Small fabrication shops weld brackets, frames and seats in short batches, and can't find enough welders. They need a floor-standing six-axis arc welding robot that works beside a person's old bench. It must carry its own torch, wire feeder and wire, so that a cell can be moved and running again in a day.

The robot plugs into an existing cabinet: 200 V three-phase for six servo axes, 24 V for brakes, one 40-contact power plug and one 25-pin signal plug. It stands on four M16 floor anchors, 244 by 264 mm apart. Its tool face follows ISO 9409-1-40-4-M6. It takes a standard 15 kg wire reel, 300 mm across, 103 mm wide, with a 52 mm bore, which must be kept under cover. The air around it holds spatter, grinding dust and fume, and it runs two shifts a day.

About 1,500 are wanted a year. The maker builds servo motors and machines. It has no furnace for solution heat treatment, and it assembles by hand.

| Target | Value |
|---|---|
| Payload at the tool face, torch included | 3 kg |
| Load moment on axes 4, 5 and 6 | 8.9, 8.9 and 3.0 N m |
| Reach, base axis to wrist centre | at least 1,300 mm |
| Swing about the base | at least 300° |
| Speed, axes 1 to 3 / 4 to 6 | at least 180 / 360°/s |
| Repeatability | 0.1 mm |
| Mass with stand and welding gear, without wire | at most 180 kg |
| Welding current | 350 A at 60% duty |
| Protection of the arm | IP54 |
| Making cost, without cabinet and welding source | at most €10,000 |

The designer's answer:

**What the load asks of each axis**

A 3 kg load that makes 8.9 N m has its centre 8.9 / (3 × 9.81) = 0.30 m from the wrist centre. I size the arm stretched out level with that load.

For reach I set the shoulder 150 mm out from the base axis, with a 610 mm lower arm and a forearm 668 mm long and 110 mm above the elbow. That gives 150 + 610 + √(668² + 110²) = 1,437 mm.

My mass estimates are 7 kg for the lower arm, 21 for the elbow with its drives, 7 for the forearm, 3 for the wrist and 5 for the feeder. The shoulder then holds (7×0.3 + 21×0.61 + 7×1.08 + 3×1.28 + 3×1.58 + 5×0.61) × 9.81 ≈ 335 N m. The 77 N m left to J2's 412 would bear 12 kg of cables at the elbow.

**Where the wire goes, and what follows from it**

| Choice | Taken | Alternative | Why it loses |
|---|---|---|---|
| Reel | on the turret | on the elbow, by the feeder | 15.7 kg × 0.61 m adds 94 N m; 429 N m exceeds J2's 412 |
| Lower arm | one-sided | fork | its second side would have to reach round the shoulder's motor, which lies on the axis and is 190 mm long |
| J1 cables | up a hollow axis, motor beside it | motor on the axis | the motor blocks the bore, and a loop outside must follow 300° |
| J4 motor | beside the axis, on a belt | in line | it blocks the way for the wrist leads |
| J1 to J3 gears | cycloidal | planetary, about 3 arc minutes of play | 3 arc minutes at 1,437 mm is 1.25 mm |
| Lower arm blank | casting | billet | 772 × 176 × 98 mm is 36 kg of aluminium for a 7 kg arm; milling 29 kg away works against the cost aim |

The feeder rides on the elbow, which keeps the torch cable short. The reel case lies inside the arc of the elbow. Its farthest point is 369 + 165 = 534 mm from the shoulder axis, and the elbow's round hub begins at 610 − 69 = 541 mm, so 7 mm remain there, and 3 mm at its grease nipple.

**Six drives from four motor sizes**

J1 and J3 share a motor, and so do J5 and J6. This saves tooling and stock, and serves the cost aim. Each motor has a spring-applied brake and an absolute encoder.

| Axis | Needed, N m | Motor and gearing | Gives all day, N m |
|---|---|---|---|
| J1 | acceleration only | 2.4 × 109.7 × 0.8 | 210 |
| J2 | 335 | 8.2 × 126 × 0.8 = 827, held to the reducer | 412 |
| J3 | about 80 | 2.4 × 126 × 0.8 | 241 |
| J4 | 8.9 | (1.25 × 1.5 − 0.7 for seals) × 50 × 0.7 = 41, held to the reducer | 39 |
| J5 | 8.9 | 0.42 × 1.5 × 50 × 0.7 = 22, held to the reducer | 16 |
| J6 | 3.0 | 0.42 × 50 × 0.7 = 15, held to the reducer | 5.4 |

Arm and load make about 42 kg m² about J1 at full stretch. J1's peak of 588 N m brings them to 225°/s in 3.9 × 42 / 588 = 0.28 s. Turret, reel, centre wheel and rotor add about a quarter.

J2 needs the most voltage. At 215°/s its motor turns at 473 rad/s, and 473 × 0.65 / √3 = 177 V of back EMF. The drop in windings and leads under load must still be worked out against the 200 V supply.

J4 to J6 have strain wave gears. J4's is hollow. J6's motor sits in the wrist box and drives its gear directly, so no bevel pair adds play next to the torch.

**Links: iron below, aluminium above**

Base and turret are ductile iron, since their mass loads neither J2 nor J3. The links beyond are A356.

The lower arm is a closed box, about 110 × 49 mm with 8 mm walls. Everything beyond it hangs about 120 mm to one side, and a closed section resists that twist. J2's peak of 1,029 N m gives 1,029,000 × 55 / 2.8 million = 20 MPa, a third of cast A356-T6's fatigue strength of about 60 MPa, so stiffness decides and not strength.

The forearm is a 70 mm tube with 6 mm walls that opens into a fork round the wrist.

| Pieces | Material | Process, and what it asks |
|---|---|---|
| Pedestal | S235 | laser-cut plate and sawn section, welded; pads milled last |
| Base, turret | ductile iron | sand cast; stock on machined faces |
| Lower arm, wrist housing | A356 | gravity die cast; draft, and six core holes in the arm |
| Elbow housing, forearm | A356 | sand cast; cores for the inside rooms |
| J4 belt case | A356 | gravity die cast |
| J5 belt cover | A380 | pressure die cast, 3 mm wall |
| Hubs, pivot, tool flange | C45 | turned; J6's fits ground |
| J1 gear pair | 42CrMo4 | turned, hobbed, induction hardened |
| Motor flanges and tubes / shafts | 6061 / C45 | extruded or turned / turned and ground |
| Covers and brackets | DC01, S235, 5052 | laser cut, some bent |
| Reel case and lid / encoder caps | PP / PBT-GF30 | injection moulded |
| Torch holder | 6061 | turned, sawn and milled |

The four A356 links go out for T6 between casting and machining, since we have no furnace for it.

Reducers, bearings, seals, belts, motor windings, brakes, feeder, torch and reel spindle are bought.

**Keeping grease in and dust out**

The cycloidal reducers' seats and the pilots of the J1, J2, J3 and J6 motors have O-rings. Turning joints have lip seals, except J5, which has a sealed ball bearing on one side and only its bought reducer on the other. The covers of elbow, forearm and wrist sit on 1 mm nitrile sheet squeezed to 0.85.

**Leads that twist, and a live torch**

The main harness rises through a 34 mm pipe on the J1 axis. The pedestal column stands forward of the axis to leave it room. The harness then loops round J2, climbs the outside of the lower arm and enters the forearm through J4. Power leads are loose PTFE wires where they twist.

350 A at 60% duty heats as 350 × √0.6 = 271 A does. Two 35 mm² leads share it.

The torch sits in a 2 mm insulating sleeve. The feeder stands on phenolic bushes 8 mm high.

**When the controller fails**

J2 and J3 run onto urethane pads. J2's takes about 170 J, but arm and load carry ½ × 31 × 3.75² ≈ 218 J at full speed and stretch, and the motor's rotor about as much again. The brakes' share on both axes must be worked out, and the pads enlarged if it falls short. On J1 a screw head under the turret meets a soft steel pin, 21 mm thick, at 170.7°, just past the 170° limit. The pin is meant to bend, and is then renewed. J4 to J6 have no stops, so only the controller keeps their leads from twisting too far. They need stops, or safety-rated limits in the cabinet, which the buyer has yet to confirm.

**Building and servicing it**

1. Test the motors on the bench.
2. Join the J1 reducer to turret and base, and set them on the pedestal.
3. Add the shoulder drive, then lower arm, elbow and forearm; these three are each centred by a pilot and clocked by a dowel.
4. Fit the feeder, lay the harness, and close the covers.
5. Fit the torch, then the reel with its case.

J4's belt is laid on, and its tension measured, through a window under a small lid. Two dimples at each axis mark its zero. The reel is changed after two latches are opened.

**Check against the brief**

| Target | Verdict |
|---|---|
| 3 kg; 8.9, 8.9, 3.0 N m | met: 39, 16 and 5.4 N m available, and 412 N m against 335 at the shoulder |
| Reach | met: 1,437 mm |
| Swing | met: 340° |
| Speed | not shown until the voltage drop under load is known: 215°/s and 425°/s at the slowest axes |
| Repeatability | to be tested |
| Mass | met by estimate: 110 + 35 + 14 = 159 kg |
| Welding current | to be tested: the torch is rated for 350 A, but its duty and the heating of the leads are still open |
| IP54 | to be tested on links, gear rooms and outside motors; missed at the connector box, which is unsealed, so that grinding dust can reach its 200 V contacts. The box must be sealed, with a hood over the cabinet's existing plugs, before release |
| Cost | not costed; shared motors, cast links and bought welding gear serve it, but quotes and hours must be added up before release |
| Two shifts a day | not shown: the life of gears, bearings, belts and leads must be worked out |
| Moved in a day | to be tried, with four anchors, two plugs and the welding leads |
| Anchors, tool face, reel | met as drawn: 244 × 264 mm; four M6 on 40 mm; 300 × 103 × 52 mm |

Limits and open points:

- With the arm leaning back by 20° or more, some elbow angles would drive forearm or roll drive into the reel case. Only the controller prevents this; unless its limits prove safety-rated, J2's rear stop must end the lean before 20°.
- The torch holder ends J5's upward travel at 160 − 48 = 112°, not 140°. The torch cable runs outside, so J4 and J6 can't use their full turns either.
- I estimate 280 N m of tilt on J4's bearing at J3's peak, a little above its running rating. J3's peak must be cut until the tilt is within it, or J4 given a larger unit. Its life is then to be tested.

J1's pin gets its thickness from what it must stop. A full-speed run onto it carries ½ × 53 × 3.93² ≈ 409 J at full stretch, and the drive adds about 100 J while the pin bends. The stop must take at least a quarter more than these 509 J, or 636 J, since the masses and the bending are estimates. An 18 mm pin would take only 410 J, and might snap while someone works beside the robot. At 21 mm the pin bends at 21³ / 6 × 345 ≈ 533,000 N mm, and the screw head slips over it only after 73°, or 1.28 rad. I therefore expect it to take 533 × 1.28 ≈ 680 J.

It also stops the turret harder, with about 30 kN against 19 kN for the thinner pin. Before release the stop must be tested at full speed and stretch with the load on, and its screw, the pin's seat in the base, the reducers and the links checked afterwards. Only about 4 mm of iron is left between that seat and the base's edge.

The seals and the hood of the connector box aren't in the model yet. The cabinet's plugs and their cables must first be measured for the hood, and gaskets worked out for the box's lid, sockets and battery case.

design.py (build123d, millimetres) builds the pieces and their assembly, and ends with product, the parts list, where each made piece names the folder of its shop programs. Its other words: bodies: what moves as one, the first standing still; joins: how the copies of a body hold; joints: a tree, each at 0 in the pose drawn; couples: gears, screws, belts and cables; cables: drawn only; order: each copy with the way it comes from, and how far; show: about six seconds of the product at work; stands: false if it is held, hung or bolted down; mounted: what a wall, door or bench holds; yearly: how many are made in a year; spec: the ratings, loads, sizes and flows of such a product; drives: what moves each axis; tools: tool points with their payload; harnesses: wires and cables with their ends, holds and runs, cut to length. Part 1 of 6:

FILE: design.py
"""Six-axis arc welding robot, 3 kg payload, on its pedestal, with spool case, wire feeder and torch.

The robot faces -y. Each link is drawn about its own axis with x to the robot's left, y backward and z up.
"""
import math
from bisect import bisect
from collections import defaultdict
from dataclasses import dataclass
from functools import cache
from itertools import accumulate

from build123d import *


# ---------------------------------------------------------------- kinds of feature

PITCH = {2.5: 0.45, 3: 0.5, 4: 0.7, 5: 0.8, 6: 1, 8: 1.25, 10: 1.5, 12: 1.75, 16: 2}
TAP_DRILL = {2.5: 2.05, 3: 2.5, 4: 3.3, 5: 4.2, 6: 5, 8: 6.8, 10: 8.5, 12: 10.2, 16: 14}
CLEAR = {2.5: 2.9, 3: 3.4, 4: 4.5, 5: 5.5, 6: 6.6, 8: 9, 10: 11, 12: 13.5, 16: 18}
HEAD = {2.5: 4.5, 3: 5.5, 4: 7, 5: 8.5, 6: 10, 8: 13, 10: 16, 12: 18, 16: 24}  # ISO 4762
HEX_KEY = {2.5: 2, 3: 2.5, 4: 3, 5: 4, 6: 5, 8: 6, 10: 8, 12: 10, 16: 14}
WAYS = {"+X": (1, 0, 0), "-X": (-1, 0, 0), "+Y": (0, 1, 0), "-Y": (0, -1, 0), "+Z": (0, 0, 1), "-Z": (0, 0, -1)}
UP = (Align.CENTER, Align.CENTER, Align.MIN)
DOWN = (Align.CENTER, Align.CENTER, Align.MAX)


def facing(way, x=0, y=0, z=0):
    """A face that looks this way. Its first coordinate runs along y on faces that look along x, else along x."""
    return Plane((x, y, z), x_dir=(0, 1, 0) if "X" in way else (1, 0, 0), z_dir=WAYS[way])


def polar(radius, degrees, about=(0, 0)):
    return about[0] + radius * math.cos(math.radians(degrees)), about[1] + radius * math.sin(math.radians(degrees))


def bolt_circle(d, count, start=0):
    return [polar(d / 2, start + 360 * k / count) for k in range(count)]


def four(u, v, about=(0, 0)):
    return [(about[0] + a * u, about[1] + b * v) for a, b in ((1, 1), (-1, 1), (-1, -1), (1, -1))]


def paired(*spots):
    return [(u, side * v) for u, v in spots for side in (1, -1)]


def oblong(u0, u1, v0, v1, r):
    """A rectangle with round corners. Outlines are lists of circles (u, v, radius), anticlockwise; a negative radius is a hollow."""
    return [(u1 - r, v1 - r, r), (u0 + r, v1 - r, r), (u0 + r, v0 + r, r), (u1 - r, v0 + r, r)]


@dataclass
class Flat:
    """A milled face. over: how much stock may stand above it."""
    at: Plane
    span: tuple
    over: float = 6
    corner: float = 10
    open: bool = True  # nothing stands beside it, so the cutter may run out


@dataclass
class Bore:
    """A bore or, with no depth, a spot face. cored: the size of the hole that is there before."""
    at: Plane
    d: float
    depth: float = 0
    fit: bool = False  # H7, with a lead-in
    cored: float = 0
    over: float = 6
    lead: bool = True
    cutter: float = 20  # the largest that has room
    flare: tuple = None  # a taper at its mouth, down which an O-ring slides: rise in radius, length


@dataclass
class Holes:
    """A pattern of drilled holes. Tapped ones have the thread's size as d and its length as depth."""
    at: Plane
    spots: list
    d: float
    depth: float
    tapped: bool = False
    blind: bool = False
    reamed: bool = False
    counterbore: tuple = None
    countersink: float = 0
    cored: bool = False  # the hole is there when the piece comes to the mill
    over: float = 0.5

    @property
    def drill(self):
        return TAP_DRILL[self.d] if self.tapped else self.d - 0.2 * self.reamed

    @property
    def drill_depth(self):
        return self.depth + self.blind * (2 * PITCH[self.d] if self.tapped else 1.0 * self.reamed)

    def seats(self, lift=0):
        """Where the heads of its screws bear."""
        sunk = self.counterbore[1] if self.counterbore else 0
        return [self.at.location * Pos(u, v, lift - sunk) for u, v in self.spots]


def tapped(at, spots, size, depth, blind=True, **more):
    return Holes(at, spots, size, depth, tapped=True, blind=blind, **more)


@dataclass
class Slot:
    """A short slot along u. It fits a dowel by its flanks, and leaves it free by so much each way."""
    at: Plane
    width: float
    depth: float
    free: float = 1

    @property
    def outline(self):
        return [(u, 0, self.width / 2) for u in (-self.free, self.free)]


@dataclass
class Round:
    """A turned shape along z from start: steps (diameter, z at which it ends) outside and inside, with chamfered edges."""
    start: float
    outside: list
    inside: list = ()
    edge: float = 0.4
    nose: tuple = None  # a taper on its far end, over which a seal's lip slides: fall in radius, length
    foot: tuple = None  # the same on its near end

    @property
    def end(self):
        return self.outside[-1][1]

    def line(self, steps, side):
        points, z = [], self.start
        for k, (d, to) in enumerate(steps):
            rises = [side * (d - steps[n][0]) / 2 if 0 <= n < len(steps) else self.edge for n in (k - 1, k + 1)]
            first, last = (min(self.edge, max(rise, 0)) * (side > 0 or d >= 10) for rise in rises)
            for point in ((d / 2 - side * first, z), (d / 2, z + first), (d / 2, to - last), (d / 2 - side * last, to)):
                if not points or math.dist(point, points[-1]) > 1e-6:
                    points.append(point)
            z = to
        if self.nose and side > 0:
            points[-2:] = [(d / 2, z - self.nose[1]), (d / 2 - self.nose[0], z)]
        if self.foot and side > 0:
            points[:2] = [(steps[0][0] / 2 - self.foot[0], self.start), (steps[0][0] / 2, self.start + self.foot[1])]
        return points

    @property
    def profile(self):
        return self.line(self.outside, 1) + (self.line(self.inside, -1)[::-1] or [(0, self.end), (0, self.start)])


@dataclass
class Flap:
    """A flange folded up at right angles along the edge a to b. Its corners and holes are (along the edge, above the sheet's underside)."""
    a: tuple
    b: tuple
    corners: list
    holes: list = ()
    windows: list = ()


@dataclass
class Sheet:
    """A piece cut from sheet: its underside, outline, round holes (u, v, d), windows and flanges."""
    at: Plane
    t: float
    outline: list
    holes: list = ()
    windows: list = ()
    flaps: list = ()
    radius: float = 0


def sized(spots, d):
    return [(u, v, d) for u, v in spots]


CENTRE = [(0, 0)]

# ---------------------------------------------------------------- axes

J2_HEIGHT, J2_OUT = 485, 150
LOWER_ARM, ELBOW_UP, FOREARM, WRIST = 610, 110, 668, 90
LEAN, BEND = 12, 48
J1_SWING, J2_BACK, J2_FORWARD, J3_UP, J3_DOWN, J4_SWING, J5_SWING, J6_SWING = 170, 90, 145, 148, 72, 190, 140, 360

FLOOR = Location()
ARM = Pos(0, -J2_OUT, J2_HEIGHT) * Rot(-LEAN, 0, 0)
ELBOW = ARM * Pos(0, 0, LOWER_ARM)
FORE = ELBOW * Pos(0, -FOREARM, ELBOW_UP)
HAND = FORE * Rot(BEND, 0, 0)

DRAFT = 1.5
STOCK = 2.5  # on cast faces that are machined
EDGE_BREAK = 0.3  # on the cut rims of plates and castings that a hand meets; they are drawn square
PLAY, WIDE_PLAY = 0.04, 0.09  # a pilot is so much under its bore; the second from 100 across
TIGHT, KEY_GRIP, LIP_GRIP = 0.008, 0.015, 0.8  # interference of a bearing's seat, a key and a seal's lip
GLUE_GAP, BOND, SLIP = 0.06, 0.03, 0.02  # play of a glued seat, of a bearing in retaining compound, and of one that slides in
CLOSE, PRESS = 0.01, 0.05  # play of the pilots that centre the J6 cup set; interference of a pressed pipe or pin
NIP, CLAMP_GAP = 0.05, 0.3  # a bearing stands so much proud of a seat that is ground to its measured width, and of one that isn't
GASKET, GASKET_SET = 1, 0.85  # rubber sheet, free and squeezed
CORD, FACE_RING = 2, 1.5  # an O-ring, free and between two faces
RING_LEAD = (0.5, 1.5)  # its lead-in of 18 degrees, to ISO 3601-2: width, length

# ---------------------------------------------------------------- servo motors


@dataclass(eq=False)
class Motor:
    """A servo motor with its mounting face on z = 0, the shaft toward -z and the sockets toward +y. Its inside is"""
    name: str
    side: float  # across the flats of flange and body
    corners: float  # across the flange's trimmed corners
    pilot: tuple  # diameter, height
    mount: tuple  # bolt circle, thread
    lengths: tuple  # flange, stator tube, shield, brake tube
    tie: tuple  # bolt circle, thread, screw length, depth of its counterbore
    stator: tuple  # outside, stack, length over the windings, bore, bare rim, slots
    torque: tuple  # N m all day and at peak
    shaft: tuple  # output diameter and length, collar, rotor seat, rear shoulder
    key: tuple  # width, length, z of its middle; none on a shaft with a flat
    bearings: tuple
    seal: tuple
    brake: tuple  # N m, diameter, length, bolt circle, thread, screw length, bore, hub diameter, hub length, key width
    posts: tuple  # places, thread, height
    board: float  # diameter
    hood: list  # the cap's outside: (radius, height)
    socket: tuple  # z, window, places and thread of its screws
    grams: tuple  # stack, windings, rotor, brake
    sealed: bool = True  # it stands in the open, not inside a link

    def __post_init__(self):
        self.flange_end, self.shield_start, self.shield_end, self.body_end = accumulate(self.lengths)
        self.bore = self.stator[0] + GLUE_GAP
        self.play = PLAY if self.bore < 100 else WIDE_PLAY
        self.overhang = (self.stator[2] - self.stator[1]) / 2
        self.stack_start = self.flange_end + self.overhang + 1.5
        self.stack_end = self.stack_start + self.stator[1]
        self.brake_start = self.shield_end + 1.5
        self.brake_end = self.brake_start + self.brake[2]
        self.board_z = self.brake_end + self.posts[2]
        self.shaft_end = self.board_z - 2.4 - MAGNET_HOLDER.end  # the magnet stands 1.2 off the sensor chip
        self.front, self.rear = (BEARINGS[name] for name in self.bearings)
        self.spring = WAVE_WASHERS[self.bearings[1]]
        self.rear_z = self.brake_start - 2 - self.spring[3] - self.rear[2]
        self.seal_end = self.flange_end - self.front[2] - SEAL_GAP
        self.flat_start = self.pilot[1] + 0.8
        self.cap_z = self.body_end + GASKET_SET * self.sealed
        self.ties = bolt_circle(self.tie[0], 4, 22.5)
        self.mounts = bolt_circle(self.mount[0], 4, 45)
        self.brake_bolts = bolt_circle(self.brake[3], 3, 30)
        self.brake_key = (self.brake[9], self.brake[8] - 2, self.brake_start + self.brake[8] / 2)
        self.lead_radius = max((self.brake[1] + self.stator[0]) / 4, self.stator[0] / 2 - 3)
        self.lead_pitch = self.socket[1] / 5

    def piece(self, kind):
        return SHARED.get(f"{self.name} {kind}", f"{self.name} {kind}")


SHARED = {"Compact encoder board": "Small encoder board", "Compact bearing spring": "Medium bearing spring"}
# three-wave washers behind the floating bearings: outside, inside, thickness, fitted and free height, newtons as fitted
WAVE_WASHERS = {"6004": (41.6, 35, 0.5, 2, 4, 75), "6001": (27.6, 23, 0.3, 1.4, 3.4, 40), "688": (15.6, 12.8, 0.2, 0.9, 1.9, 20)}
SPRING_BITE = 0.15  # a spring is drawn so far into what it presses on
SEAL_GAP = 1  # between a motor's shaft seal and its front bearing
MAGNET = (6, 2.5)  # magnetised across its diameter
MAGNET_HOLDER = Round(-3, [(4, 0), (8, 6)], edge=0.2)  # keeps the steel shaft from shorting the magnet's field
MAGNET_POCKET = Bore(facing("+Z", z=MAGNET_HOLDER.end), MAGNET[0] + 0.1, MAGNET[1], over=0.5)
BEARINGS = {"6205": (25, 52, 15), "6203": (17, 40, 12), "6004": (20, 42, 12), "6001": (12, 28, 8), "608": (8, 22, 7), "688": (8, 16, 5), "6810": (50, 65, 7)}
SMALL_POSTS = ([(17, 0), (-17, 0)], 2.5, 4)
LARGE = Motor("Large", side=130, corners=165, pilot=(110, 5), mount=(145, 8), lengths=(20, 80, 8, 47), tie=(126, 5, 110, 6),
              stator=(115, 50, 63, 87, 2.8, 24), torque=(8.2, 23), shaft=(19, 26, 33, 30, 25), key=(6, 16, -16), bearings=("6205", "6004"), seal=(25, 40, 7),
              brake=(8, 103, 42.8, 90, 5, 50, 19, 30, 20, 6), posts=([polar(34, a) for a in (55, 125, 270)], 3, 6), board=94,
              hood=[(54, 0), (52, 24), (42, 24), (39, 34)], socket=(91, 12, [(-12, 0), (12, 0)], 3), grams=(1100, 610, 1900, 1500))
MEDIUM = Motor("Medium", side=100, corners=132, pilot=(80, 4), mount=(115, 6), lengths=(17, 55, 8, 38), tie=(96, 4, 80, 7),
               stator=(85, 23, 34, 63, 2.2, 18), torque=(2.4, 6.7), shaft=(14, 28, 24, 20, 16), key=(5, 16, -18), bearings=("6203", "6001"), seal=(17, 30, 7),
               brake=(2, 76, 32, 66, 4, 40, 10, 20, 14, 3), posts=([polar(24, a) for a in (45, 135, 270)], 3, 6), board=74,
               hood=[(43, 0), (41, 31)], socket=(61, 12, [(-12, 0), (12, 0)], 3), grams=(290, 170, 470, 700))
COMPACT = Motor("Compact", side=82, corners=108, pilot=(50, 3), mount=(95, 5), lengths=(12, 49, 7, 33), tie=(79, 4, 70, 5),
                stator=(70, 18, 28, 51, 2, 18), torque=(1.25, 3.5), shaft=(10, 22, 17, 15, 14.5), key=None, bearings=("6001", "6001"), seal=None,
                brake=(1, 56, 29, 49, 3, 35, 8, 16, 10, 2), posts=SMALL_POSTS, board=44,
                hood=[(35, 0), (33.5, 30)], socket=(50, 12, [(-11, 0), (11, 0)], 3), grams=(161, 110, 240, 350))
SMALL = Motor("Small", side=60, corners=79, pilot=(36, 4), mount=(70, 4), lengths=(8, 34, 5, 28), tie=(56.5, 3, 50, 3.5),
              stator=(50, 14, 22, 35, 1.6, 18), torque=(0.42, 1.2), shaft=(6, 20, 12, 10.5, 10), key=None, bearings=("608", "688"), seal=(8, 15, 3),
              brake=(0.5, 46, 25, 40, 3, 30, 6, 10.5, 8, 2), posts=SMALL_POSTS, board=44,
              hood=[(25.2, 0), (24.6, 15)], socket=(35.7, 7, [(-4, 10), (4, 10)], 2.5), grams=(69, 43, 85, 190), sealed=False)
TIE_PORTS = {**CLEAR, 5: 6}  # for the tie screws, as extruded in the stator tubes; they stray most in the widest section
BOARD, CAP_FLANGE, CAP_WALL, CAP_FILLET = 1.6, 2.5, 2, 1
CAP_BOSS, CAP_NOTCH = (22, 27, 16, 1), 13  # a sealed cap's boss: width, height, height of its socket, draft; width of the wrist motors' notch for the plug
ENCODER_SOCKET = (12, 14, 9)  # M12x1 panel socket: thread, length outside and inside the cap's face
SHAFT_FLAT = 0.5
POWER_SOCKET = 11  # from the motor's side to the socket's mouth

# ---------------------------------------------------------------- reducers, gears and belts

BASE_DOWEL, LINK_DOWEL, HUB_DOWEL = (10, 30), (8, 20), (5, 12)  # they clock the base on its pedestal, and each link on its drive


def dowel_holes(at, spots, dowel, spare=0):
    """Blind holes for half a dowel's length."""
    return Holes(at, spots, dowel[0], dowel[1] / 2 + spare, blind=True, reamed=True)


def dowel_slot(at, gear):
    """A link's radial slot for the dowel in a reducer's output: the pilot centres the link, and the dowel only clocks it"""
    return Slot(Plane(at.location * Pos(*gear.dowel_hole.spots[0])), LINK_DOWEL[0] + SLIP, LINK_DOWEL[1] / 2 + 1)


@dataclass(eq=False)
class Cycloid:
    """A two-stage cycloidal reducer. Its case seats on z = 0, the motor comes from -z and the output looks to +z."""
    name: str
    sold_as: str
    ratio: float
    flange: tuple  # diameter, thickness
    case_bolts: tuple  # circle, count, thread
    body: tuple  # diameter, depth of the spigot, z of its far end
    output: tuple  # diameter, z
    output_bolts: tuple
    cranks: tuple  # their circle, journal
    sun: float
    hollow: float
    lobes: int
    grams: float
    face_ring: float = 54  # the O-ring on its output, inside the screws

    def __post_init__(self):
        self.case_spots = bolt_circle(*self.case_bolts[:2], 180 / self.case_bolts[1])
        self.output_spots = bolt_circle(*self.output_bolts[:2], 180 / self.output_bolts[1])
        self.output_holes = tapped(facing("+Z", z=self.output[1]), self.output_spots, self.output_bolts[2], 15)
        self.dowel_hole = dowel_holes(self.output_holes.at, [(self.output_bolts[0] / 2, 0)], LINK_DOWEL)
        self.post_spots, self.crank_spots = bolt_circle(self.cranks[0], 3), bolt_circle(self.cranks[0], 3, 60)  # a post of the carrier backs the dowel
        self.disc_start = 10 - self.body[1]
        self.disc_end = self.body[2] - 15


J1_GEAR = Cycloid("J1", "hollow cycloidal reducer size 27, 36.57 to 1, 265 N m, bore 43", 36.57, (182, 20), (165, 12, 8), (140, 8, 30), (120, 38), (98, 8, 8), (82, 12), 48, 50, 51, 8500, 64)
J2_GEAR = Cycloid("J2", "cycloidal reducer size 42, 126 to 1, 412 N m", 126, (159, 20), (148, 16, 6), (136, 10, 36), (118, 43), (90, 8, 10), (66, 16), 16, 20, 39, 6300)
J3_GEAR = Cycloid("J3", "cycloidal reducer size 25, 126 to 1, 245 N m", 126, (133, 18), (123, 16, 5), (113, 10, 34), (94, 41), (70, 8, 8), (53, 13), 13, 17, 39, 3800)
ECCENTRIC, PLANET_WIDTH = 1, 6
J1_INPUT_FLANGE = (72, 22, 47)  # diameter, height above the case's seat, spigot

MODULE, PINION_TEETH, WHEEL_TEETH, BACKLASH = 1.5, 30, 90, 0.06
J1_MOTOR_X = MODULE * (PINION_TEETH + WHEEL_TEETH) / 2

BELT_PITCH, BELT_WIDTH, BELT_BACK, BELT_LAND = 3, 9, 0.8, 0.38  # HTD 3M
BELT_TOOTH = [(0.35, 1.15), (0.65, 0.94), (0.88, 0.55), (1.1, 0)]
GROOVE = (1, 1.28, 0.3, 1.33)  # radius at its root, depth, radius of the tips, from its middle to their centres
J4_BELT, J5_BELT = (60, 40, 118), (30, 20, 121)  # teeth of the reducer's pulley, the motor's pulley and the belt
PULLEY_HUB, PULLEY_RIM, PULLEY_FACE = 7.5, 1.2, 10.3
FLANGED = (J4_BELT[1], J5_BELT[1])  # the motors' pulleys guide the belts, which slide onto the reducers' plain ones from the side
BELT_PLANE = 18.5  # from a motor's face
PULLEY_START = BELT_PLANE - PULLEY_HUB - PULLEY_RIM - PULLEY_FACE / 2
WAVE_RATIO = 50


def pitch_radius(teeth):
    return teeth * BELT_PITCH / (2 * math.pi)


def belt_centres(first, second, teeth):
    free = BELT_PITCH * (teeth - (first + second) / 2)
    return (free + math.sqrt(free ** 2 - 8 * (pitch_radius(first) - pitch_radius(second)) ** 2)) / 4


J4_MOTOR_X, J5_MOTOR_Y = belt_centres(*J4_BELT), belt_centres(*J5_BELT)

# hollow strain wave unit 25
J4_FLANGE, J4_BODY, J4_OUTPUT, J4_INPUT, J4_SHAFT = (115, 9), (90, 27.5), (76, 21), (42, 33.5), (35, 29)
J4_CASE_SPOTS, J4_OUTPUT_SPOTS, J4_INPUT_SPOTS = bolt_circle(102, 12), bolt_circle(57, 12), bolt_circle(35.5, 6)
J4_OUTPUT_HOLES = tapped(facing("+Z", z=J4_OUTPUT[1]), J4_OUTPUT_SPOTS, 4, 6)
J4_INPUT_HOLES = tapped(facing("-Z", z=-J4_INPUT[1]), J4_INPUT_SPOTS, 3, 5, blind=False)
# flat strain wave unit 17
J5_FLANGE, J5_BODY, J5_OUTPUT, J5_STUB = (80, 6), (62, 13), (48, 15.5), (8, 24)
J5_CASE_SPOTS, J5_OUTPUT_SPOTS = bolt_circle(71, 8, 22.5), bolt_circle(30, 6)
J5_OUTPUT_HOLES = tapped(facing("+Z", z=J5_OUTPUT[1]), J5_OUTPUT_SPOTS, 4, 7.5, blind=False)
# strain wave cup set 14 and its crossed roller bearing
SPLINE, SPLINE_TEETH, CUP_DEPTH, CUP_BOSS, WAVE_HUB = (50, 6), 35.56, 18.5, (23, 11, 3), (14.6, 4)
SPLINE_SPOTS, CUP_SPOTS = bolt_circle(44, 6), bolt_circle(17, 6)
ROLLER_BEARING, ROLLER_CIRCLE, ROLLER = (30, 55, 10), 42.1, 3.8

# ---------------------------------------------------------------- fittings

CLIPS = {26: (15, 21.5, 6), 22: (15, 19.5, 6), 13: (12, 14, 5), 6: (12, 10.5, 5), 4: (12, 9.5, 5)}  # bundle: band width, axis to screw, thread
CLIP_BAND, CLIP_LINER, TIE_MOUNT = 1, 1.8, (19, 4.4)
# A lug that overruns squeezes a urethane pad to half its length while the brake closes: J2's takes about 170 J at 17 kN, J3's 50 J
J2_PAD, J3_PAD = (28, 50, 15), (24, 24, 12)  # width, length, thickness
STOP_LUG, PAD_TILT = 26, 16  # the pad leans so that it is square to the lug at the end of its stroke
SPARE = 2  # degrees between a software limit and its buffer


def clip_height(bundle):
    return bundle / 2 + CLIP_LINER + CLIP_BAND


def pad_place(lug, way, radius, pad):
    """The middle of the pad whose inner edge a lug meets at this angle and radius, going this way round."""
    return Rot(0, 0, lug) * Pos(radius, way * STOP_LUG / 2) * Rot(0, 0, way * PAD_TILT) * Pos(pad[0] / 2, way * pad[1] / 2)


def zero_mark(at, spot=(0, 0)):
    """One of two dimples that stand side by side at an axis's zero. They tell the motor's turn, and the encoder the rest"""
    return Holes(at, [spot], 2.5, 1.5, blind=True, over=1.5)


def ring_step(at, spigot, cored, flare=None):
    """The step at a bore's mouth in which an O-ring is squeezed 20% onto a spigot."""
    return Bore(at, spigot + 1.6 * CORD, 1.15 * CORD + (flare[1] if flare else 0), cored=cored, flare=flare)


def ring_recess(at, ring, cored=0):
    """The recess in which an O-ring is squeezed 25% against a face."""
    return Bore(at, ring + 2 * CORD, FACE_RING, cored=cored, over=0.5, cutter=10)


def motor_seat(at, motor, cored):
    """O-ring step and threads for a large or medium motor."""
    return [ring_step(at, motor.pilot[0], cored), tapped(at, motor.mounts, motor.mount[1], 2.5 * motor.mount[1])]


def motor_pilot(at, motor, depth, cored):
    return Bore(at, motor.pilot[0], depth, fit=True, cored=cored, over=0.5, lead=False)


def grease_port(at, depth):
    return [Bore(at, 16), tapped(at, CENTRE, 6, 8), Holes(at, CENTRE, TAP_DRILL[6], depth)]


# ---------------------------------------------------------------- pedestal and connector box

FOOT, TOP_PLATE, PEDESTAL = (290, 310, 15), (280, 270, 25), 278
COLUMN, COLUMN_Y = (180, 100, 8, 16), -75  # width, depth, wall, corner
SKIM = 1  # milled off the head plate under the robot's feet, after welding
COLUMN_TOP = PEDESTAL + SKIM - TOP_PLATE[2]
ANCHORS, BASE_BOLTS = four(122, 132), four(115, 110)
GUSSET, GUSSET_X = 10, 65
BOX_WIDTH, BOX_FRONT, BOX_BACK, BOX_HEIGHT, BOX_SHEET = 170, 108, 248, 126, 3
BOX_AXIS, GLAND_AXIS = 65, 50  # of the sockets and battery case, and of the gland, above the foot
BOX_FEET = [(-50, 125), (50, 125)]
SIGNAL_X, BATTERY_X = -55, 53
POWER_WINDOW, POWER_SPOTS = (35, 86), four(16, 51.5)  # heavy-duty bulkhead housing, size 16 B
SIGNAL_WINDOW, SIGNAL_BOARD, SIGNAL_SPOTS = (15, 56), (50, 80), four(20, 35)
D_SUB, JACK_SPOTS, JACK_POST = (12.5, 53, 6), paired((0, 23.52)), (2.845, 0.635, 5.5)  # D-sub 25: flange and its height on the board; 4-40 UNC posts
SIGNAL_POST = D_SUB[2] - BOX_SHEET
BATTERY_WINDOW, BATTERY_SPOTS, BATTERY_LID_SPOTS, CELL = 58, four(22, 36), [(0, 36), (0, -36)], (26.2, 50)
GLAND = (32, 16, 36, 30, 10)  # thread, bore of its seal, across flats, height, length of thread
EARTH_STUD = (-60, 24)
LID_SCREWS, LID_SCREW_Z = (BOX_FRONT + 20, BOX_BACK - 20), 13

FOOT_PLATE = Sheet(facing("+Z"), FOOT[2], oblong(-FOOT[0] / 2, FOOT[0] / 2, -FOOT[1] / 2, FOOT[1] / 2, 20), [*sized(ANCHORS, CLEAR[16]), (0, COLUMN_Y, 20)])
FOOT_HOLES = tapped(facing("+Z", z=FOOT[2]), BOX_FEET, 6, FOOT[2], blind=False)
HEAD_PLATE = Sheet(facing("+Z", z=COLUMN_TOP), TOP_PLATE[2], oblong(-TOP_PLATE[0] / 2, TOP_PLATE[0] / 2, -TOP_PLATE[1] / 2, TOP_PLATE[1] / 2, 16), [(0, 0, 70)])
HEAD_HOLES = Holes(facing("-Z", z=COLUMN_TOP), BASE_BOLTS, CLEAR[16], TOP_PLATE[2])
HEAD_PADS = [Flat(facing("+Z", z=PEDESTAL), (u - 53, u + 53, v - 53, v + 53), over=SKIM + 0.5, open=False) for u, v in four(99, 94)]
HEAD_TOOLING = Holes(HEAD_HOLES.at, four(110, 18), 6.8, TOP_PLATE[2])
HEAD_DOWELS = dowel_holes(facing("+Z", z=PEDESTAL), [(75, -110), (-75, 110)], BASE_DOWEL)
REAR_GUSSET = Sheet(facing("+Z", z=-GUSSET / 2), GUSSET, [(0, 0, 0), (125, 0, 0), (125, 12, 0), (14, 75, 0), (0, 75, 0)])
SIDE_GUSSET = Sheet(facing("+Z", z=-GUSSET / 2), GUSSET, [(0, 0, 0), (48, 0, 0), (48, 12, 0), (8, 50, 0), (0, 50, 0)])


def box_sheet():
    half, bend = BOX_WIDTH / 2 - 2 * BOX_SHEET, 2 * BOX_SHEET
    front, back = BOX_FRONT + bend, BOX_BACK - bend
    ear = bend - 0.5  # the lid passes the end walls with play
    wall = [(2 * half, 8), (2 * half + ear, 12), (2 * half + ear, BOX_HEIGHT - 3), (2 * half + 2, BOX_HEIGHT), (-2, BOX_HEIGHT), (-ear, BOX_HEIGHT - 3), (-ear, 12), (0, 8)]
    lip = [(back - front - 8, 22), (0, 22)]

    def on_panel(x, spots, d):
        return [(half - x - u, BOX_AXIS + v, d) for u, v in spots]

    def window(x, wide, high):
        return oblong(half - x - wide / 2, half - x + wide / 2, BOX_AXIS - high / 2, BOX_AXIS + high / 2, 1)

    flaps = [Flap((half, front + 4), (half, back - 4), lip), Flap((-half, back - 4), (-half, front + 4), lip),
             Flap((-half, front), (half, front), wall, [(half, GLAND_AXIS, GLAND[0] + 0.5), (half + EARTH_STUD[0], EARTH_STUD[1], CLEAR[5])]),
             Flap((half, back), (-half, back), wall, on_panel(SIGNAL_X, SIGNAL_SPOTS, CLEAR[3]),
                  [window(0, *POWER_WINDOW), window(SIGNAL_X, *SIGNAL_WINDOW), window(BATTERY_X, BATTERY_WINDOW, BATTERY_WINDOW)])]
    return Sheet(facing("+Z", z=FOOT[2]), BOX_SHEET, oblong(-half, half, front, back, 0), sized(BOX_FEET, CLEAR[6]), flaps=flaps, radius=BOX_SHEET)


def lid_sheet():
    half, long, deep = BOX_WIDTH / 2 - BOX_SHEET, BOX_BACK - BOX_FRONT, BOX_HEIGHT + BOX_SHEET
    holes = [(y - BOX_FRONT, deep - LID_SCREW_Z, CLEAR[3]) for y in LID_SCREWS]
    side = [(long, deep - 4), (0, deep - 4)]
    return Sheet(facing("-Z", z=FOOT[2] + deep), BOX_SHEET, oblong(-half, half, -BOX_BACK, -BOX_FRONT, 0), radius=BOX_SHEET,
                 flaps=[Flap((half, -BOX_BACK), (half, -BOX_FRONT), side, holes), Flap((-half, -BOX_FRONT), (-half, -BOX_BACK), side, holes)])


CONNECTOR_BOX, CONNECTOR_LID = box_sheet(), lid_sheet()
PANEL = facing("+Y", y=BOX_BACK, z=FOOT[2] + BOX_AXIS)
# the D-sub's flange lies against this thin plate, so that the cabinet's plug goes right home
SIGNAL_PLATE = Sheet(facing("+Z"), 1, oblong(-SIGNAL_BOARD[0] / 2, SIGNAL_BOARD[0] / 2, -SIGNAL_BOARD[1] / 2, SIGNAL_BOARD[1] / 2, 3),
                     [*sized(SIGNAL_SPOTS, CLEAR[3]), *sized(JACK_SPOTS, 3.1)], [oblong(-5.7, 5.7, -20.9, 20.9, 3)])
POWER_HOLES = tapped(PANEL, POWER_SPOTS, 3, BOX_SHEET, blind=False)
BATTERY_HOLES = tapped(PANEL, [(BATTERY_X + u, v) for u, v in BATTERY_SPOTS], 3, BOX_SHEET, blind=False)
BATTERY_LID_HOLES = tapped(facing("+Z", z=7), BATTERY_LID_SPOTS, 4, 6, blind=False)
LID_HOLES = [tapped(facing(way, x=WAYS[way][0] * BOX_WIDTH / 2, z=FOOT[2] + LID_SCREW_Z), [(y, 0) for y in LID_SCREWS], 3, BOX_SHEET, blind=False) for way in ("+X", "-X")]
BOX_CUTS = [POWER_HOLES, BATTERY_HOLES, *LID_HOLES]

# ---------------------------------------------------------------- base and turret

TURRET_UNDER, DISH_FLOOR, DISH_RIM, DECK, PIPE_BOSS = 344, 352, 372, 400, 410
BASE_UNDER, BASE_TOP, COLLAR_TOP, STOP_PAD = 288, 310, 340, 314
J1_OUTPUT = TURRET_UNDER - J1_GEAR.output[1]
# A screw's head under the turret meets the stop pin at 170.7 degrees. The soft pin bends at 30 kN, takes 700 J and is then renewed
J1_STOP_RADIUS, STOP_SCREW = 120, 12
STOP_PIN_SEAT = Bore(facing("+Z", y=J1_STOP_RADIUS, z=STOP_PAD), 21, 22, fit=True, over=0.5)
STOP_PIN = Round(-STOP_PIN_SEAT.depth, [(STOP_PIN_SEAT.d + PRESS, TURRET_UNDER - 2 - STOP_PAD)], edge=1)
PIPE_SEAL, PIPE_SHOULDER, PIPE_TOP, PIPE_BORE = (40, 52, 7), J1_OUTPUT - FACE_RING, PIPE_BOSS + 6, 34
PIPE = Round(BASE_UNDER, [(PIPE_SEAL[0] + PRESS, PIPE_SHOULDER), (47, PIPE_SHOULDER + 8), (PIPE_SEAL[0], PIPE_TOP)], [(PIPE_BORE, PIPE_TOP)], edge=0.5, nose=(1.6, 5), foot=RING_LEAD)
PIPE_BUSH = Round(-10, [(PIPE_BORE + 2 * PRESS, 0), (39, 5)], [(27, 5)], edge=1.5)  # keeps the harness off the pipe's steel ends
BASE_FOOT_HOLES = Holes(facing("+Z", z=BASE_TOP), BASE_BOLTS, CLEAR[16], BASE_TOP - PEDESTAL + STOCK, counterbore=(34, 12), cored=True)
BASE_DRAINS = Holes(facing("+Z", z=BASE_TOP), bolt_circle(156, 4), 6.8, BASE_TOP - BASE_UNDER)
BASE_OUTPUT_HOLES = Holes(facing("-Z", z=BASE_UNDER), J1_GEAR.output_spots, CLEAR[8], BASE_TOP - BASE_UNDER, counterbore=(15, 2))
BASE_DOWELS = [dowel_holes(facing("-Z", z=PEDESTAL), [(u, -v) for u, v in HEAD_DOWELS.spots], BASE_DOWEL, 1), dowel_slot(facing("+Z", z=J1_OUTPUT), J1_GEAR)]
BASE_MARK, TURRET_MARK = zero_mark(facing("-X", -103, 0, COLLAR_TOP - 6)), zero_mark(facing("-X", -96.8, 0, TURRET_UNDER + 5))
J1_OUTLET = facing("-Z", 27, 0, BASE_UNDER + 2)  # old grease leaves below the reducer
BASE_CUTS = [Flat(facing("-Z", z=PEDESTAL), (-150, 150, -145, 145)), BASE_OUTPUT_HOLES,
             Bore(facing("+Z", z=BASE_TOP), J1_GEAR.output[0], BASE_TOP - J1_OUTPUT, fit=True, over=1),
             ring_recess(facing("+Z", z=J1_OUTPUT), J1_GEAR.face_ring), *grease_port(J1_OUTLET, J1_OUTPUT - J1_OUTLET.origin.Z),
             ring_step(facing("+Z", z=PIPE_SHOULDER), PIPE_SEAL[0], 0, RING_LEAD), Bore(facing("+Z", z=PIPE_SHOULDER), PIPE_SEAL[0], J1_OUTPUT - BASE_UNDER, fit=True, over=0.5, lead=False),
             BASE_FOOT_HOLES, Flat(STOP_PIN_SEAT.at, (-22, 22, -14, 18), open=False), STOP_PIN_SEAT, *BASE_DOWELS]

J2_MOTOR_X, WALL_X, WALL_WEB, SHOULDER_RADIUS = -50, -99, 22, 87
J2_STOP_RADIUS = 105
SHOULDER = (-J2_OUT, J2_HEIGHT)
WEB_CORNERS = [polar(J2_STOP_RADIUS, degrees, SHOULDER) for degrees in (-15, 250)]
J2_PADS = [pad_place(90 + way * (swing + SPARE), way, SHOULDER_RADIUS + 6, J2_PAD) for way, swing in ((1, J2_FORWARD), (-1, J2_BACK))]
DISH = [(-82, -155, 15), (60, -108, 62), (130, -42, 24), (130, 42, 24), (48, 120, 14), (-48, 120, 14), (0, 0, 97)]
DISH_WELL = [(-66, -153, 10), (60, -108, 55), (114, -74, 8), (-66, -74, 8)]
WHEEL_HOUSE, KNEE = (0, 0, 81), (-88, -76, 6)  # the knee runs the gear house into the shoulder wall and its ring
GEAR_HOUSE = [WHEEL_HOUSE, KNEE, WHEEL_HOUSE, (136, -45, 16), (136, 45, 16)]
WHEEL_ROOM = 391  # top of the room for the centre wheel
PARAPET, COVER_X, COVER_Y, COVER_LOW, COVER_TOP, COVER_SHEET = 446, 150, 63, 431, 556, 2
COVER_CORNER = (23, 44)  # off its rear top corner, along y and z, so that the reel and its case slide past
POST_FACE, POST_Y, POST_Z = -56, 70, 450
J1_SEAT, J1_MOTOR_SEAT = facing("-Z", z=TURRET_UNDER), facing("+Z", x=J1_MOTOR_X, z=DECK)
J2_SEAT, J2_MOTOR_SEAT = facing("-X", WALL_X, *SHOULDER), facing("+X", J2_MOTOR_X, *SHOULDER)
J1_STOP = tapped(J1_SEAT, [(0, J1_STOP_RADIUS)], STOP_SCREW, 15)
STOP_BLOCK_SPOTS = [polar(J2_STOP_RADIUS + 2, 90 + (J2_BACK - J2_FORWARD) / 2 + degrees) for degrees in (-12, 12)]
STOP_BLOCK_HOLES, WALL_STOP_HOLES = Holes(J2_SEAT.offset(J2_PAD[2]), STOP_BLOCK_SPOTS, CLEAR[10], J2_PAD[2], counterbore=(17, 10)), tapped(J2_SEAT, STOP_BLOCK_SPOTS, 10, 18)
WALL_TOOLING = Holes(facing("-X", WALL_X, *WEB_CORNERS[0]), CENTRE, 6.8, WALL_WEB + 1)  # for a fixture screw
WALL_CLIP = tapped(facing("-X", WALL_X, -42, 358), CENTRE, 6, 12)
POST_CLIP = tapped(facing("-X", POST_FACE, POST_Y + CLIPS[22][1], POST_Z), CENTRE, 6, 15, blind=False)
DECK_CLIP = tapped(facing("+Z", -48, -8, DECK), CENTRE, 5, DECK - WHEEL_ROOM, blind=False)
COVER_HOLES = tapped(facing("+X", COVER_X, 0, COVER_LOW + 8), [(-25, 0), (25, 0)], 5, 9, blind=False)
PARAPET_HOLES = tapped(facing("+X", COVER_X), [(-25, 393), (-25, 418), (-35, 364)], 6, 10)  # for the user's fittings; screws blank them
RIM_PAD = Plane((123, -118.5, 359), x_dir=(0, 0, 1), z_dir=(*polar(1, -23.4), 0)).offset(3)
RIM_HOLES = tapped(RIM_PAD, paired((0, 12.5)), 10, 18, blind=False, over=2)  # for the transport bracket
SPOOL_FEET = tapped(facing("+Z", z=DISH_RIM - 2), four(30, 11, (12, 112)), 8, 15)
J1_PORTS = tapped(facing("+Z", z=DECK), [(0, 56), (0, -56)], 6, DECK - WHEEL_ROOM, blind=False)
DRAINS = Holes(J1_SEAT, [(85, 100), (-20, 110)], 6.8, DISH_FLOOR - TURRET_UNDER)
J2_PORT = facing("+Z", -72, -J2_OUT, J2_HEIGHT + SHOULDER_RADIUS - 2)
TURRET_CUTS = [Flat(J1_SEAT, (-115, 165, -145, 185)), ring_step(J1_SEAT, J1_GEAR.body[0], 130),
               Bore(J1_SEAT, J1_GEAR.body[0], WHEEL_ROOM - TURRET_UNDER, fit=True, cored=130, over=0.5, lead=False),
               Bore(facing("-Z", z=WHEEL_ROOM), J1_GEAR.body[0] - 30, over=3), DRAINS,
               Bore(facing("-Z", z=WHEEL_ROOM), BEARINGS["6810"][1] + BOND, BEARINGS["6810"][2], fit=True, over=0.5), Bore(facing("-Z", z=WHEEL_ROOM + 7), 59, 2, over=0.5),
               tapped(J1_SEAT, J1_GEAR.case_spots, 8, 18), J1_STOP,
               Flat(facing("+Z", z=DECK), (38, 142, -52, 52), open=False), *motor_seat(J1_MOTOR_SEAT, MEDIUM, 0), motor_pilot(J1_MOTOR_SEAT.offset(-2), MEDIUM, 3, 0),
               Bore(J1_MOTOR_SEAT.offset(-5), 56, 27, over=0.5),
               Bore(facing("+Z", z=PIPE_BOSS), 74), Bore(facing("+Z", z=PIPE_BOSS), PIPE_SEAL[1], PIPE_SEAL[2], fit=True, over=0.5), Bore(facing("+Z", z=PIPE_BOSS - 7), 44, 4, over=0.5),
               Flat(SPOOL_FEET.at, (-36, 72, 88, 150), open=False), SPOOL_FEET, Flat(DECK_CLIP.at, (-28, 10, -14, 14), open=False), DECK_CLIP,
               *[Bore(facing("+Z", x, y, DECK), 16) for x, y in J1_PORTS.spots], J1_PORTS, *grease_port(J2_PORT, 34),
               Flat(J2_SEAT, (-100, 165, -100, 155)), ring_step(J2_SEAT, J2_GEAR.body[0], 104),
               Bore(J2_SEAT, J2_GEAR.body[0], 20, fit=True, cored=104, over=0.5, lead=False), tapped(J2_SEAT, J2_GEAR.case_spots, 6, 12),
               WALL_STOP_HOLES, zero_mark(J2_SEAT, (SHOULDER_RADIUS + 5, 0)), WALL_TOOLING, WALL_CLIP, Flat(POST_CLIP.at, (-45, 25, -30, 14), open=False), POST_CLIP,
               Bore(J2_MOTOR_SEAT, 2 * SHOULDER_RADIUS - 6, cored=104), *motor_seat(J2_MOTOR_SEAT, LARGE, 104), motor_pilot(J2_SEAT.offset(-20), LARGE, 28, 104),
               Flat(COVER_HOLES.at, (-75, 75, -12, 20), corner=7, open=False), COVER_HOLES, *[Bore(Plane(seat), 16) for seat in PARAPET_HOLES.seats()], PARAPET_HOLES]

WHEEL_LOW = TURRET_UNDER + J1_INPUT_FLANGE[1]
WHEEL_FACE = (373, 387)
CENTRE_WHEEL = Round(WHEEL_LOW, [(J1_INPUT_FLANGE[0], WHEEL_FACE[0]), (MODULE * (WHEEL_TEETH + 2), WHEEL_FACE[1]), (54, WHEEL_ROOM), (BEARINGS["6810"][0] + TIGHT, WHEEL_ROOM + 7)],
                     [(J1_INPUT_FLANGE[2], WHEEL_LOW + 4), (43, WHEEL_ROOM + 7)])
WHEEL_HOLES = Holes(facing("+Z", z=WHEEL_FACE[1]), bolt_circle(64, 6), CLEAR[4], WHEEL_FACE[1] - WHEEL_LOW, counterbore=(8, 6))
J1_INPUT_HOLES = tapped(facing("-Z", z=-J1_INPUT_FLANGE[1]), WHEEL_HOLES.spots, 4, 6, blind=False)
PINION = Round(-MEDIUM.shaft[1], [(MODULE * (PINION_TEETH + 2), -12), (28, -4.5)], [(MEDIUM.shaft[0], -4.5)])
PINION_SCREW = tapped(facing("+X", 14, 0, -8), CENTRE, 4, 8, blind=False)


def cover_sheet():
    bend = 2 * COVER_SHEET
    half, top = COVER_Y - COVER_SHEET, COVER_TOP - bend
    high = top - 1 - COVER_LOW
    roof, rear = half - COVER_CORNER[0], top - COVER_CORNER[1]
    return Sheet(facing("-X", COVER_X + COVER_SHEET), COVER_SHEET, sized([(half, -COVER_LOW), (-half, -COVER_LOW), (-half, -top), (roof, -top), (half, -rear)], 0),
                 [(u, -COVER_HOLES.at.origin.Z, CLEAR[5]) for u, _ in COVER_HOLES.spots], radius=COVER_SHEET,
                 flaps=[Flap((half, 1 - rear), (half, -COVER_LOW), [(high - COVER_CORNER[1], 40), (0, 40)]), Flap((-half, -COVER_LOW), (-half, 1 - top), [(high, 112), (0, 112)]),
                        Flap((1 - half, -top), (roof - 1, -top), [(half + roof - 2, 112), (0, 112)])])


def stop_block_sheet():
    """The steel block that backs both of J2's pads."""
    wide, long, thick = J2_PAD
    front, rear = ([tuple((pad * Pos(u * wide / 2, way * (long / 2 + v))).position)[:2] for u, v in ((-1, 0), (1, 0), (1, 10))] for pad, way in zip(J2_PADS, (1, -1)))
    return Sheet(facing("+X", WALL_X - thick, *SHOULDER), thick, sized(front + rear[::-1], 0))


J1_COVER, STOP_BLOCK = cover_sheet(), stop_block_sheet()

# ---------------------------------------------------------------- lower arm

J3_MOTOR_X, NECK_X = -15, -65
LOW_PARTING, TOP_PARTING = -143, -105
# rows along the arm: (z, half width, outer x, inner x, fullness, x of the parting line)
ARM_ROWS = [(40, 68, -160, -124, 5, LOW_PARTING), (95, 62, -166, -120, 5, LOW_PARTING), (180, 57, -163, -113, 5, -137), (320, 55, -147, -98, 5, -122),
            (460, 54, -131, -85, 5, -109), (530, 55, -123, -80, 5, TOP_PARTING), (585, 57, -119, -82, 5, TOP_PARTING)]
ARM_WALL, ARM_HOLLOW = 8, (70, 548)
CORE_HOLES, CORE_HOLE = (170, 312, 455), 26
LOW_HUB, TOP_HUB = (88, WALL_X - 3, -163), (74, NECK_X - 3, -125)  # radius, x of the skirt's rim, x of the outer face
J2_OUTPUT, J3_OUTPUT = WALL_X - J2_GEAR.output[1], NECK_X - J3_GEAR.output[1]
J3_STOP_RADIUS, J3_UP_LUG = 87, 108  # the second lug meets its pad at this angle of the elbow
ARM_CLIPS = [tapped(facing("-X", x, 0, z), [(-6, 0)], 6, 14, blind=False) for x, z in ((-163, 215), (-131, 495))]
ARM_EARTH = tapped(Plane(ARM_CLIPS[0].at.location * Pos(14, 0)), CENTRE, 5, 14, blind=False)
ARM_LOW_HOLES = Holes(facing("-X", LOW_HUB[2]), J2_GEAR.output_spots, CLEAR[10], J2_OUTPUT - LOW_HUB[2], counterbore=(22, 6))
ARM_TOP_HOLES = Holes(facing("-X", TOP_HUB[2], 0, LOWER_ARM), J3_GEAR.output_spots, CLEAR[8], J3_OUTPUT - TOP_HUB[2], counterbore=(18, 7.5))
ARM_SLOTS = [dowel_slot(facing("+X", J2_OUTPUT), J2_GEAR), dowel_slot(facing("+X", J3_OUTPUT, 0, LOWER_ARM), J3_GEAR)]
ARM_SIGHT_HOLES = [Holes(holes.at, gear.dowel_hole.spots, LINK_DOWEL[0], holes.depth - slot.depth)  # they show that the dowels are home
                   for holes, gear, slot in zip((ARM_LOW_HOLES, ARM_TOP_HOLES), (J2_GEAR, J3_GEAR), ARM_SLOTS)]
ARM_MARKS = [zero_mark(facing("+Y", rim - 4, radius - 1, z)) for (radius, rim, _), z in ((LOW_HUB, 0), (TOP_HUB, LOWER_ARM))]
HUB_WEB, HUB_RELIEF = 10, 44
ARM_PORTS = [tapped(facing("-X", x - HUB_WEB, 0, z), [(-u, 0), (u, 0)], 6, HUB_WEB, blind=False) for x, z, u in ((J2_OUTPUT, 0, 10), (J3_OUTPUT, LOWER_ARM, 8))]  # grease in and out


def skirt_steps(gear):
    """The room in a hub for a reducer's flange, body and output: (diameter, distance from the reducer's seat)."""
    return [(gear.flange[0] + 4, gear.flange[1] + gear.case_bolts[2] + 2), (gear.body[0] + 4, gear.body[2] + 2), gear.output]


def skirt_cuts(gear, hub, seat_x, z):
    cuts, mouth = [Bore(facing("+X", hub[1], 0, z), 2 * hub[0] + 2, cored=gear.flange[0] - 4)], hub[1]
    for d, far in skirt_steps(gear):
        cuts.append(Bore(facing("+X", mouth, 0, z), d, mouth - seat_x + far, fit=d == gear.output[0], cored=HUB_RELIEF if d == gear.output[0] else d - 8, over=0.5))
        mouth = seat_x - far
    return [*cuts, ring_recess(facing("+X", mouth, 0, z), gear.face_ring, HUB_RELIEF)]


ARM_CUTS = [*skirt_cuts(J2_GEAR, LOW_HUB, WALL_X, 0), *skirt_cuts(J3_GEAR, TOP_HUB, NECK_X, LOWER_ARM), *ARM_SLOTS, *[Flat(clip.at, (-48, 32, -16, 16), open=False) for clip in ARM_CLIPS]]

# ---------------------------------------------------------------- elbow housing and J4

ELBOW_PARTING, ELBOW_FRONT, ELBOW_BACK, WING_FRONT, WING_END, WING_TOP = -25, -113, -69, -100, 148, 172
ELBOW_HUB, ELBOW_RING = 69, 83
J3_DOWN_PAD = pad_place(270 - J3_DOWN - SPARE, -1, TOP_HUB[0] + 3, J3_PAD)
ABUTMENT = J3_DOWN_PAD.position.Y + J3_PAD[1] / 2  # height of the face that backs this pad
NECK = [(0, 0, ELBOW_HUB), (-100, 52, 10), (-102, 34, 10), (-J3_STOP_RADIUS, 0, 14)]
DRUM = [(0, ELBOW_UP, ELBOW_RING), (ELBOW_PARTING, ELBOW_UP + 22, 62), (ELBOW_PARTING, ELBOW_UP - 22, 62)]
WING = [(WING_END - 10, WING_TOP - 8, 10), (20, WING_TOP - 4, 10), (20, 42, 10), (WING_END - 10, 56, 10)]
J3_SEAT, J3_MOTOR_SEAT = facing("-X", NECK_X), Plane(facing("+X", J3_MOTOR_X).location * Rot(0, 0, -135))
J4_SEAT, J4_FRONT = facing("-Y", 0, -97, ELBOW_UP), facing("-Y", 0, ELBOW_FRONT, ELBOW_UP)
J4_BACK = facing("+Y", 0, J4_SEAT.origin.Y + J4_BODY[1], ELBOW_UP)  # flush with the reducer, so that one gasket seals on both
J3_PORT = facing("+Y", -39, ELBOW_HUB - 2.5)
ELBOW_MARK = zero_mark(facing("+Y", NECK_X + 4, ELBOW_HUB - 1))
WING_HOLES = tapped(facing("-Y", y=WING_FRONT + 1), [(100, 128), (90, 152)], 6, 12)  # for the user's fittings; screws blank them
SEAL_PLATE_SPOTS, BELT_CASE_SPOTS = bolt_circle(150, 10), paired((48, 36), (138, 36))
ELBOW_STAY_HOLES = tapped(J4_BACK, [(-68, -22), (-68, 4)], 6, 14)
FEEDER_FEET = tapped(facing("+Z", z=WING_TOP), [(x, (WING_FRONT + ELBOW_BACK) / 2) for x in (88, 109, 130)], 8, 18)
TOOLING_HOLES = Holes(J4_FRONT, [polar(71, a) for a in (90, 126, 270)], 6.8, ELBOW_BACK - ELBOW_FRONT + 5)
ELBOW_CUTS = [Bore(J3_SEAT, 2 * ELBOW_HUB + 2, cored=70), ring_step(J3_SEAT, J3_GEAR.body[0], 70),
              Bore(J3_SEAT, J3_GEAR.body[0], 20, fit=True, cored=70, over=0.5, lead=False), tapped(J3_SEAT, J3_GEAR.case_spots, 5, 14),
              Flat(J3_SEAT, (-125, -60, -ABUTMENT, 22), over=14, corner=7, open=False),
              Flat(J3_MOTOR_SEAT, (-52, 52, -52, 52), open=False), *motor_seat(J3_MOTOR_SEAT, MEDIUM, 70), motor_pilot(J3_SEAT.offset(-20), MEDIUM, 29, 70),
              Flat(J4_FRONT, (-100, 100, -100, 100), over=8), Bore(J4_FRONT, J4_FLANGE[0] + 6, 16, cored=84, over=0.5),
              Bore(J4_SEAT, J4_BODY[0], 29, fit=True, cored=84, over=0.5), tapped(J4_SEAT, J4_CASE_SPOTS, 4, 9), tapped(J4_FRONT, SEAL_PLATE_SPOTS, 5, 11),
              TOOLING_HOLES, Flat(J4_BACK, (-100, 160, -48, 39.5), over=9, corner=11, open=False), Flat(J4_BACK, (0, 160, 20, 46), over=9, open=False),
              Flat(J4_BACK, (22, 160, -58, 58), over=9, corner=11, open=False), tapped(J4_BACK, BELT_CASE_SPOTS, 4, 10), ELBOW_STAY_HOLES,
              *[Bore(Plane(seat), 16, over=4) for seat in WING_HOLES.seats()], WING_HOLES,
              Bore(facing("+Y", J4_MOTOR_X, ELBOW_BACK, ELBOW_UP), 50, 1.5, over=0.5),  # room for the rim of the motor's pulley
              *grease_port(J3_PORT, 30), Flat(FEEDER_FEET.at, (62, 162, -125, -55), over=8, open=False), FEEDER_FEET]

J4_SEAL, J4_HUB_LENGTH, FOREARM_PILOT, FOREARM_SPOTS = (100, 115, 9), 14, 44, bolt_circle(86, 6, 30)
GUARD = (27, 24, 77)  # the tube that keeps the cables off the spinning input shaft
SEAL_PLATE = Round(-2, [(J4_FLANGE[0] + 6 - WIDE_PLAY, 0), (2 * ELBOW_RING, 13)], [(J4_SEAL[1], 11), (102, 13)], edge=0.6)
SEAL_PLATE_HOLES = Holes(facing("+Z", z=13), SEAL_PLATE_SPOTS, CLEAR[5], 13, counterbore=(10, 6))
SEAL_PLATE_MARK = zero_mark(SEAL_PLATE_HOLES.at, (0, 61))
J4_HUB = Round(-3, [(J4_SEAL[0], J4_HUB_LENGTH), (FOREARM_PILOT - PLAY, J4_HUB_LENGTH + 3)], [(J4_OUTPUT[0], 0), (GUARD[0] + GLUE_GAP, J4_HUB_LENGTH), (GUARD[1], J4_HUB_LENGTH + 3)])
J4_HUB_HOLES = Holes(facing("+Z", z=J4_HUB_LENGTH), J4_OUTPUT_SPOTS, CLEAR[4], J4_HUB_LENGTH, counterbore=(8, 7))
J4_HUB_DOWEL = dowel_holes(J4_HUB_HOLES.at, [(-43, 0)], HUB_DOWEL)
J4_HUB_CUTS = [J4_HUB_HOLES, J4_HUB_DOWEL, tapped(J4_HUB_HOLES.at, FOREARM_SPOTS, 6, J4_HUB_LENGTH + 3, blind=False)]
GUARD_TUBE = Round(0, [(GUARD[0], GUARD[2])], [(GUARD[1], GUARD[2])], edge=0.5)
GROMMET = (25, 3, 31, 2.5, 6)  # hole, wall, lip diameter and height, bore. It grips the wrist leads, which are set in sealant there
J4_PULLEY_TIPS = round(2 * (pitch_radius(J4_BELT[0]) - BELT_LAND), 2)
J4_PULLEY = Round(-5, [(J4_PULLEY_TIPS + 1, 7)], [(J4_INPUT[0], 0), (J4_SHAFT[1], 3.5), (44, 7)], edge=0.3)
J4_PULLEY_HOLES = Holes(facing("+Z", z=3.5), J4_INPUT_SPOTS, CLEAR[3], 3.5)
BELT_CASE_DEPTH, BELT_CASE_ROOM, MOTOR_PLATE_T = 21, 14, 4
BELT_CASE = [(-33, 30, 8), (-33, -30, 8), (8, -48, -10), (62, -47, 8), (141, -47, 8), (141, 47, 8), (62, 47, 8), (8, 48, -10)]
BELT_ROOM, BELT_WINDOW = [(0, 0, 33), (J4_MOTOR_X, 0, 27)], ((-32, 50, -30, 30), 24)  # the belt is laid on and its tension measured through the window
PLATE_SPOTS, J4_PLATE_SPOTS = four(39, 20), four(25, 48)
BELT_CASE_BACK = facing("+Z", z=BELT_CASE_DEPTH)
BELT_CASE_HOLES = Holes(BELT_CASE_BACK, BELT_CASE_SPOTS, CLEAR[4], BELT_CASE_DEPTH, counterbore=(8, 10))
J4_PLATE_HOLES = tapped(BELT_CASE_BACK, [(J4_MOTOR_X + u, v) for u, v in J4_PLATE_SPOTS], 5, 14)
BELT_LID_HOLES = tapped(BELT_CASE_BACK, paired((-33, 29), (32, 37)), 4, 9)
BELT_CASE_CUTS = [Flat(facing("-Z"), (-55, 165, -70, 70)), Flat(BELT_CASE_BACK, (-55, 165, -70, 70)), Flat(facing("+Z", z=BELT_CASE_ROOM - 2), BELT_WINDOW[0], over=11, corner=BELT_WINDOW[1], open=False),
                  Bore(facing("+Z", J4_MOTOR_X, 0, BELT_CASE_DEPTH), 48, 8, over=0.5), BELT_CASE_HOLES, J4_PLATE_HOLES, BELT_LID_HOLES]
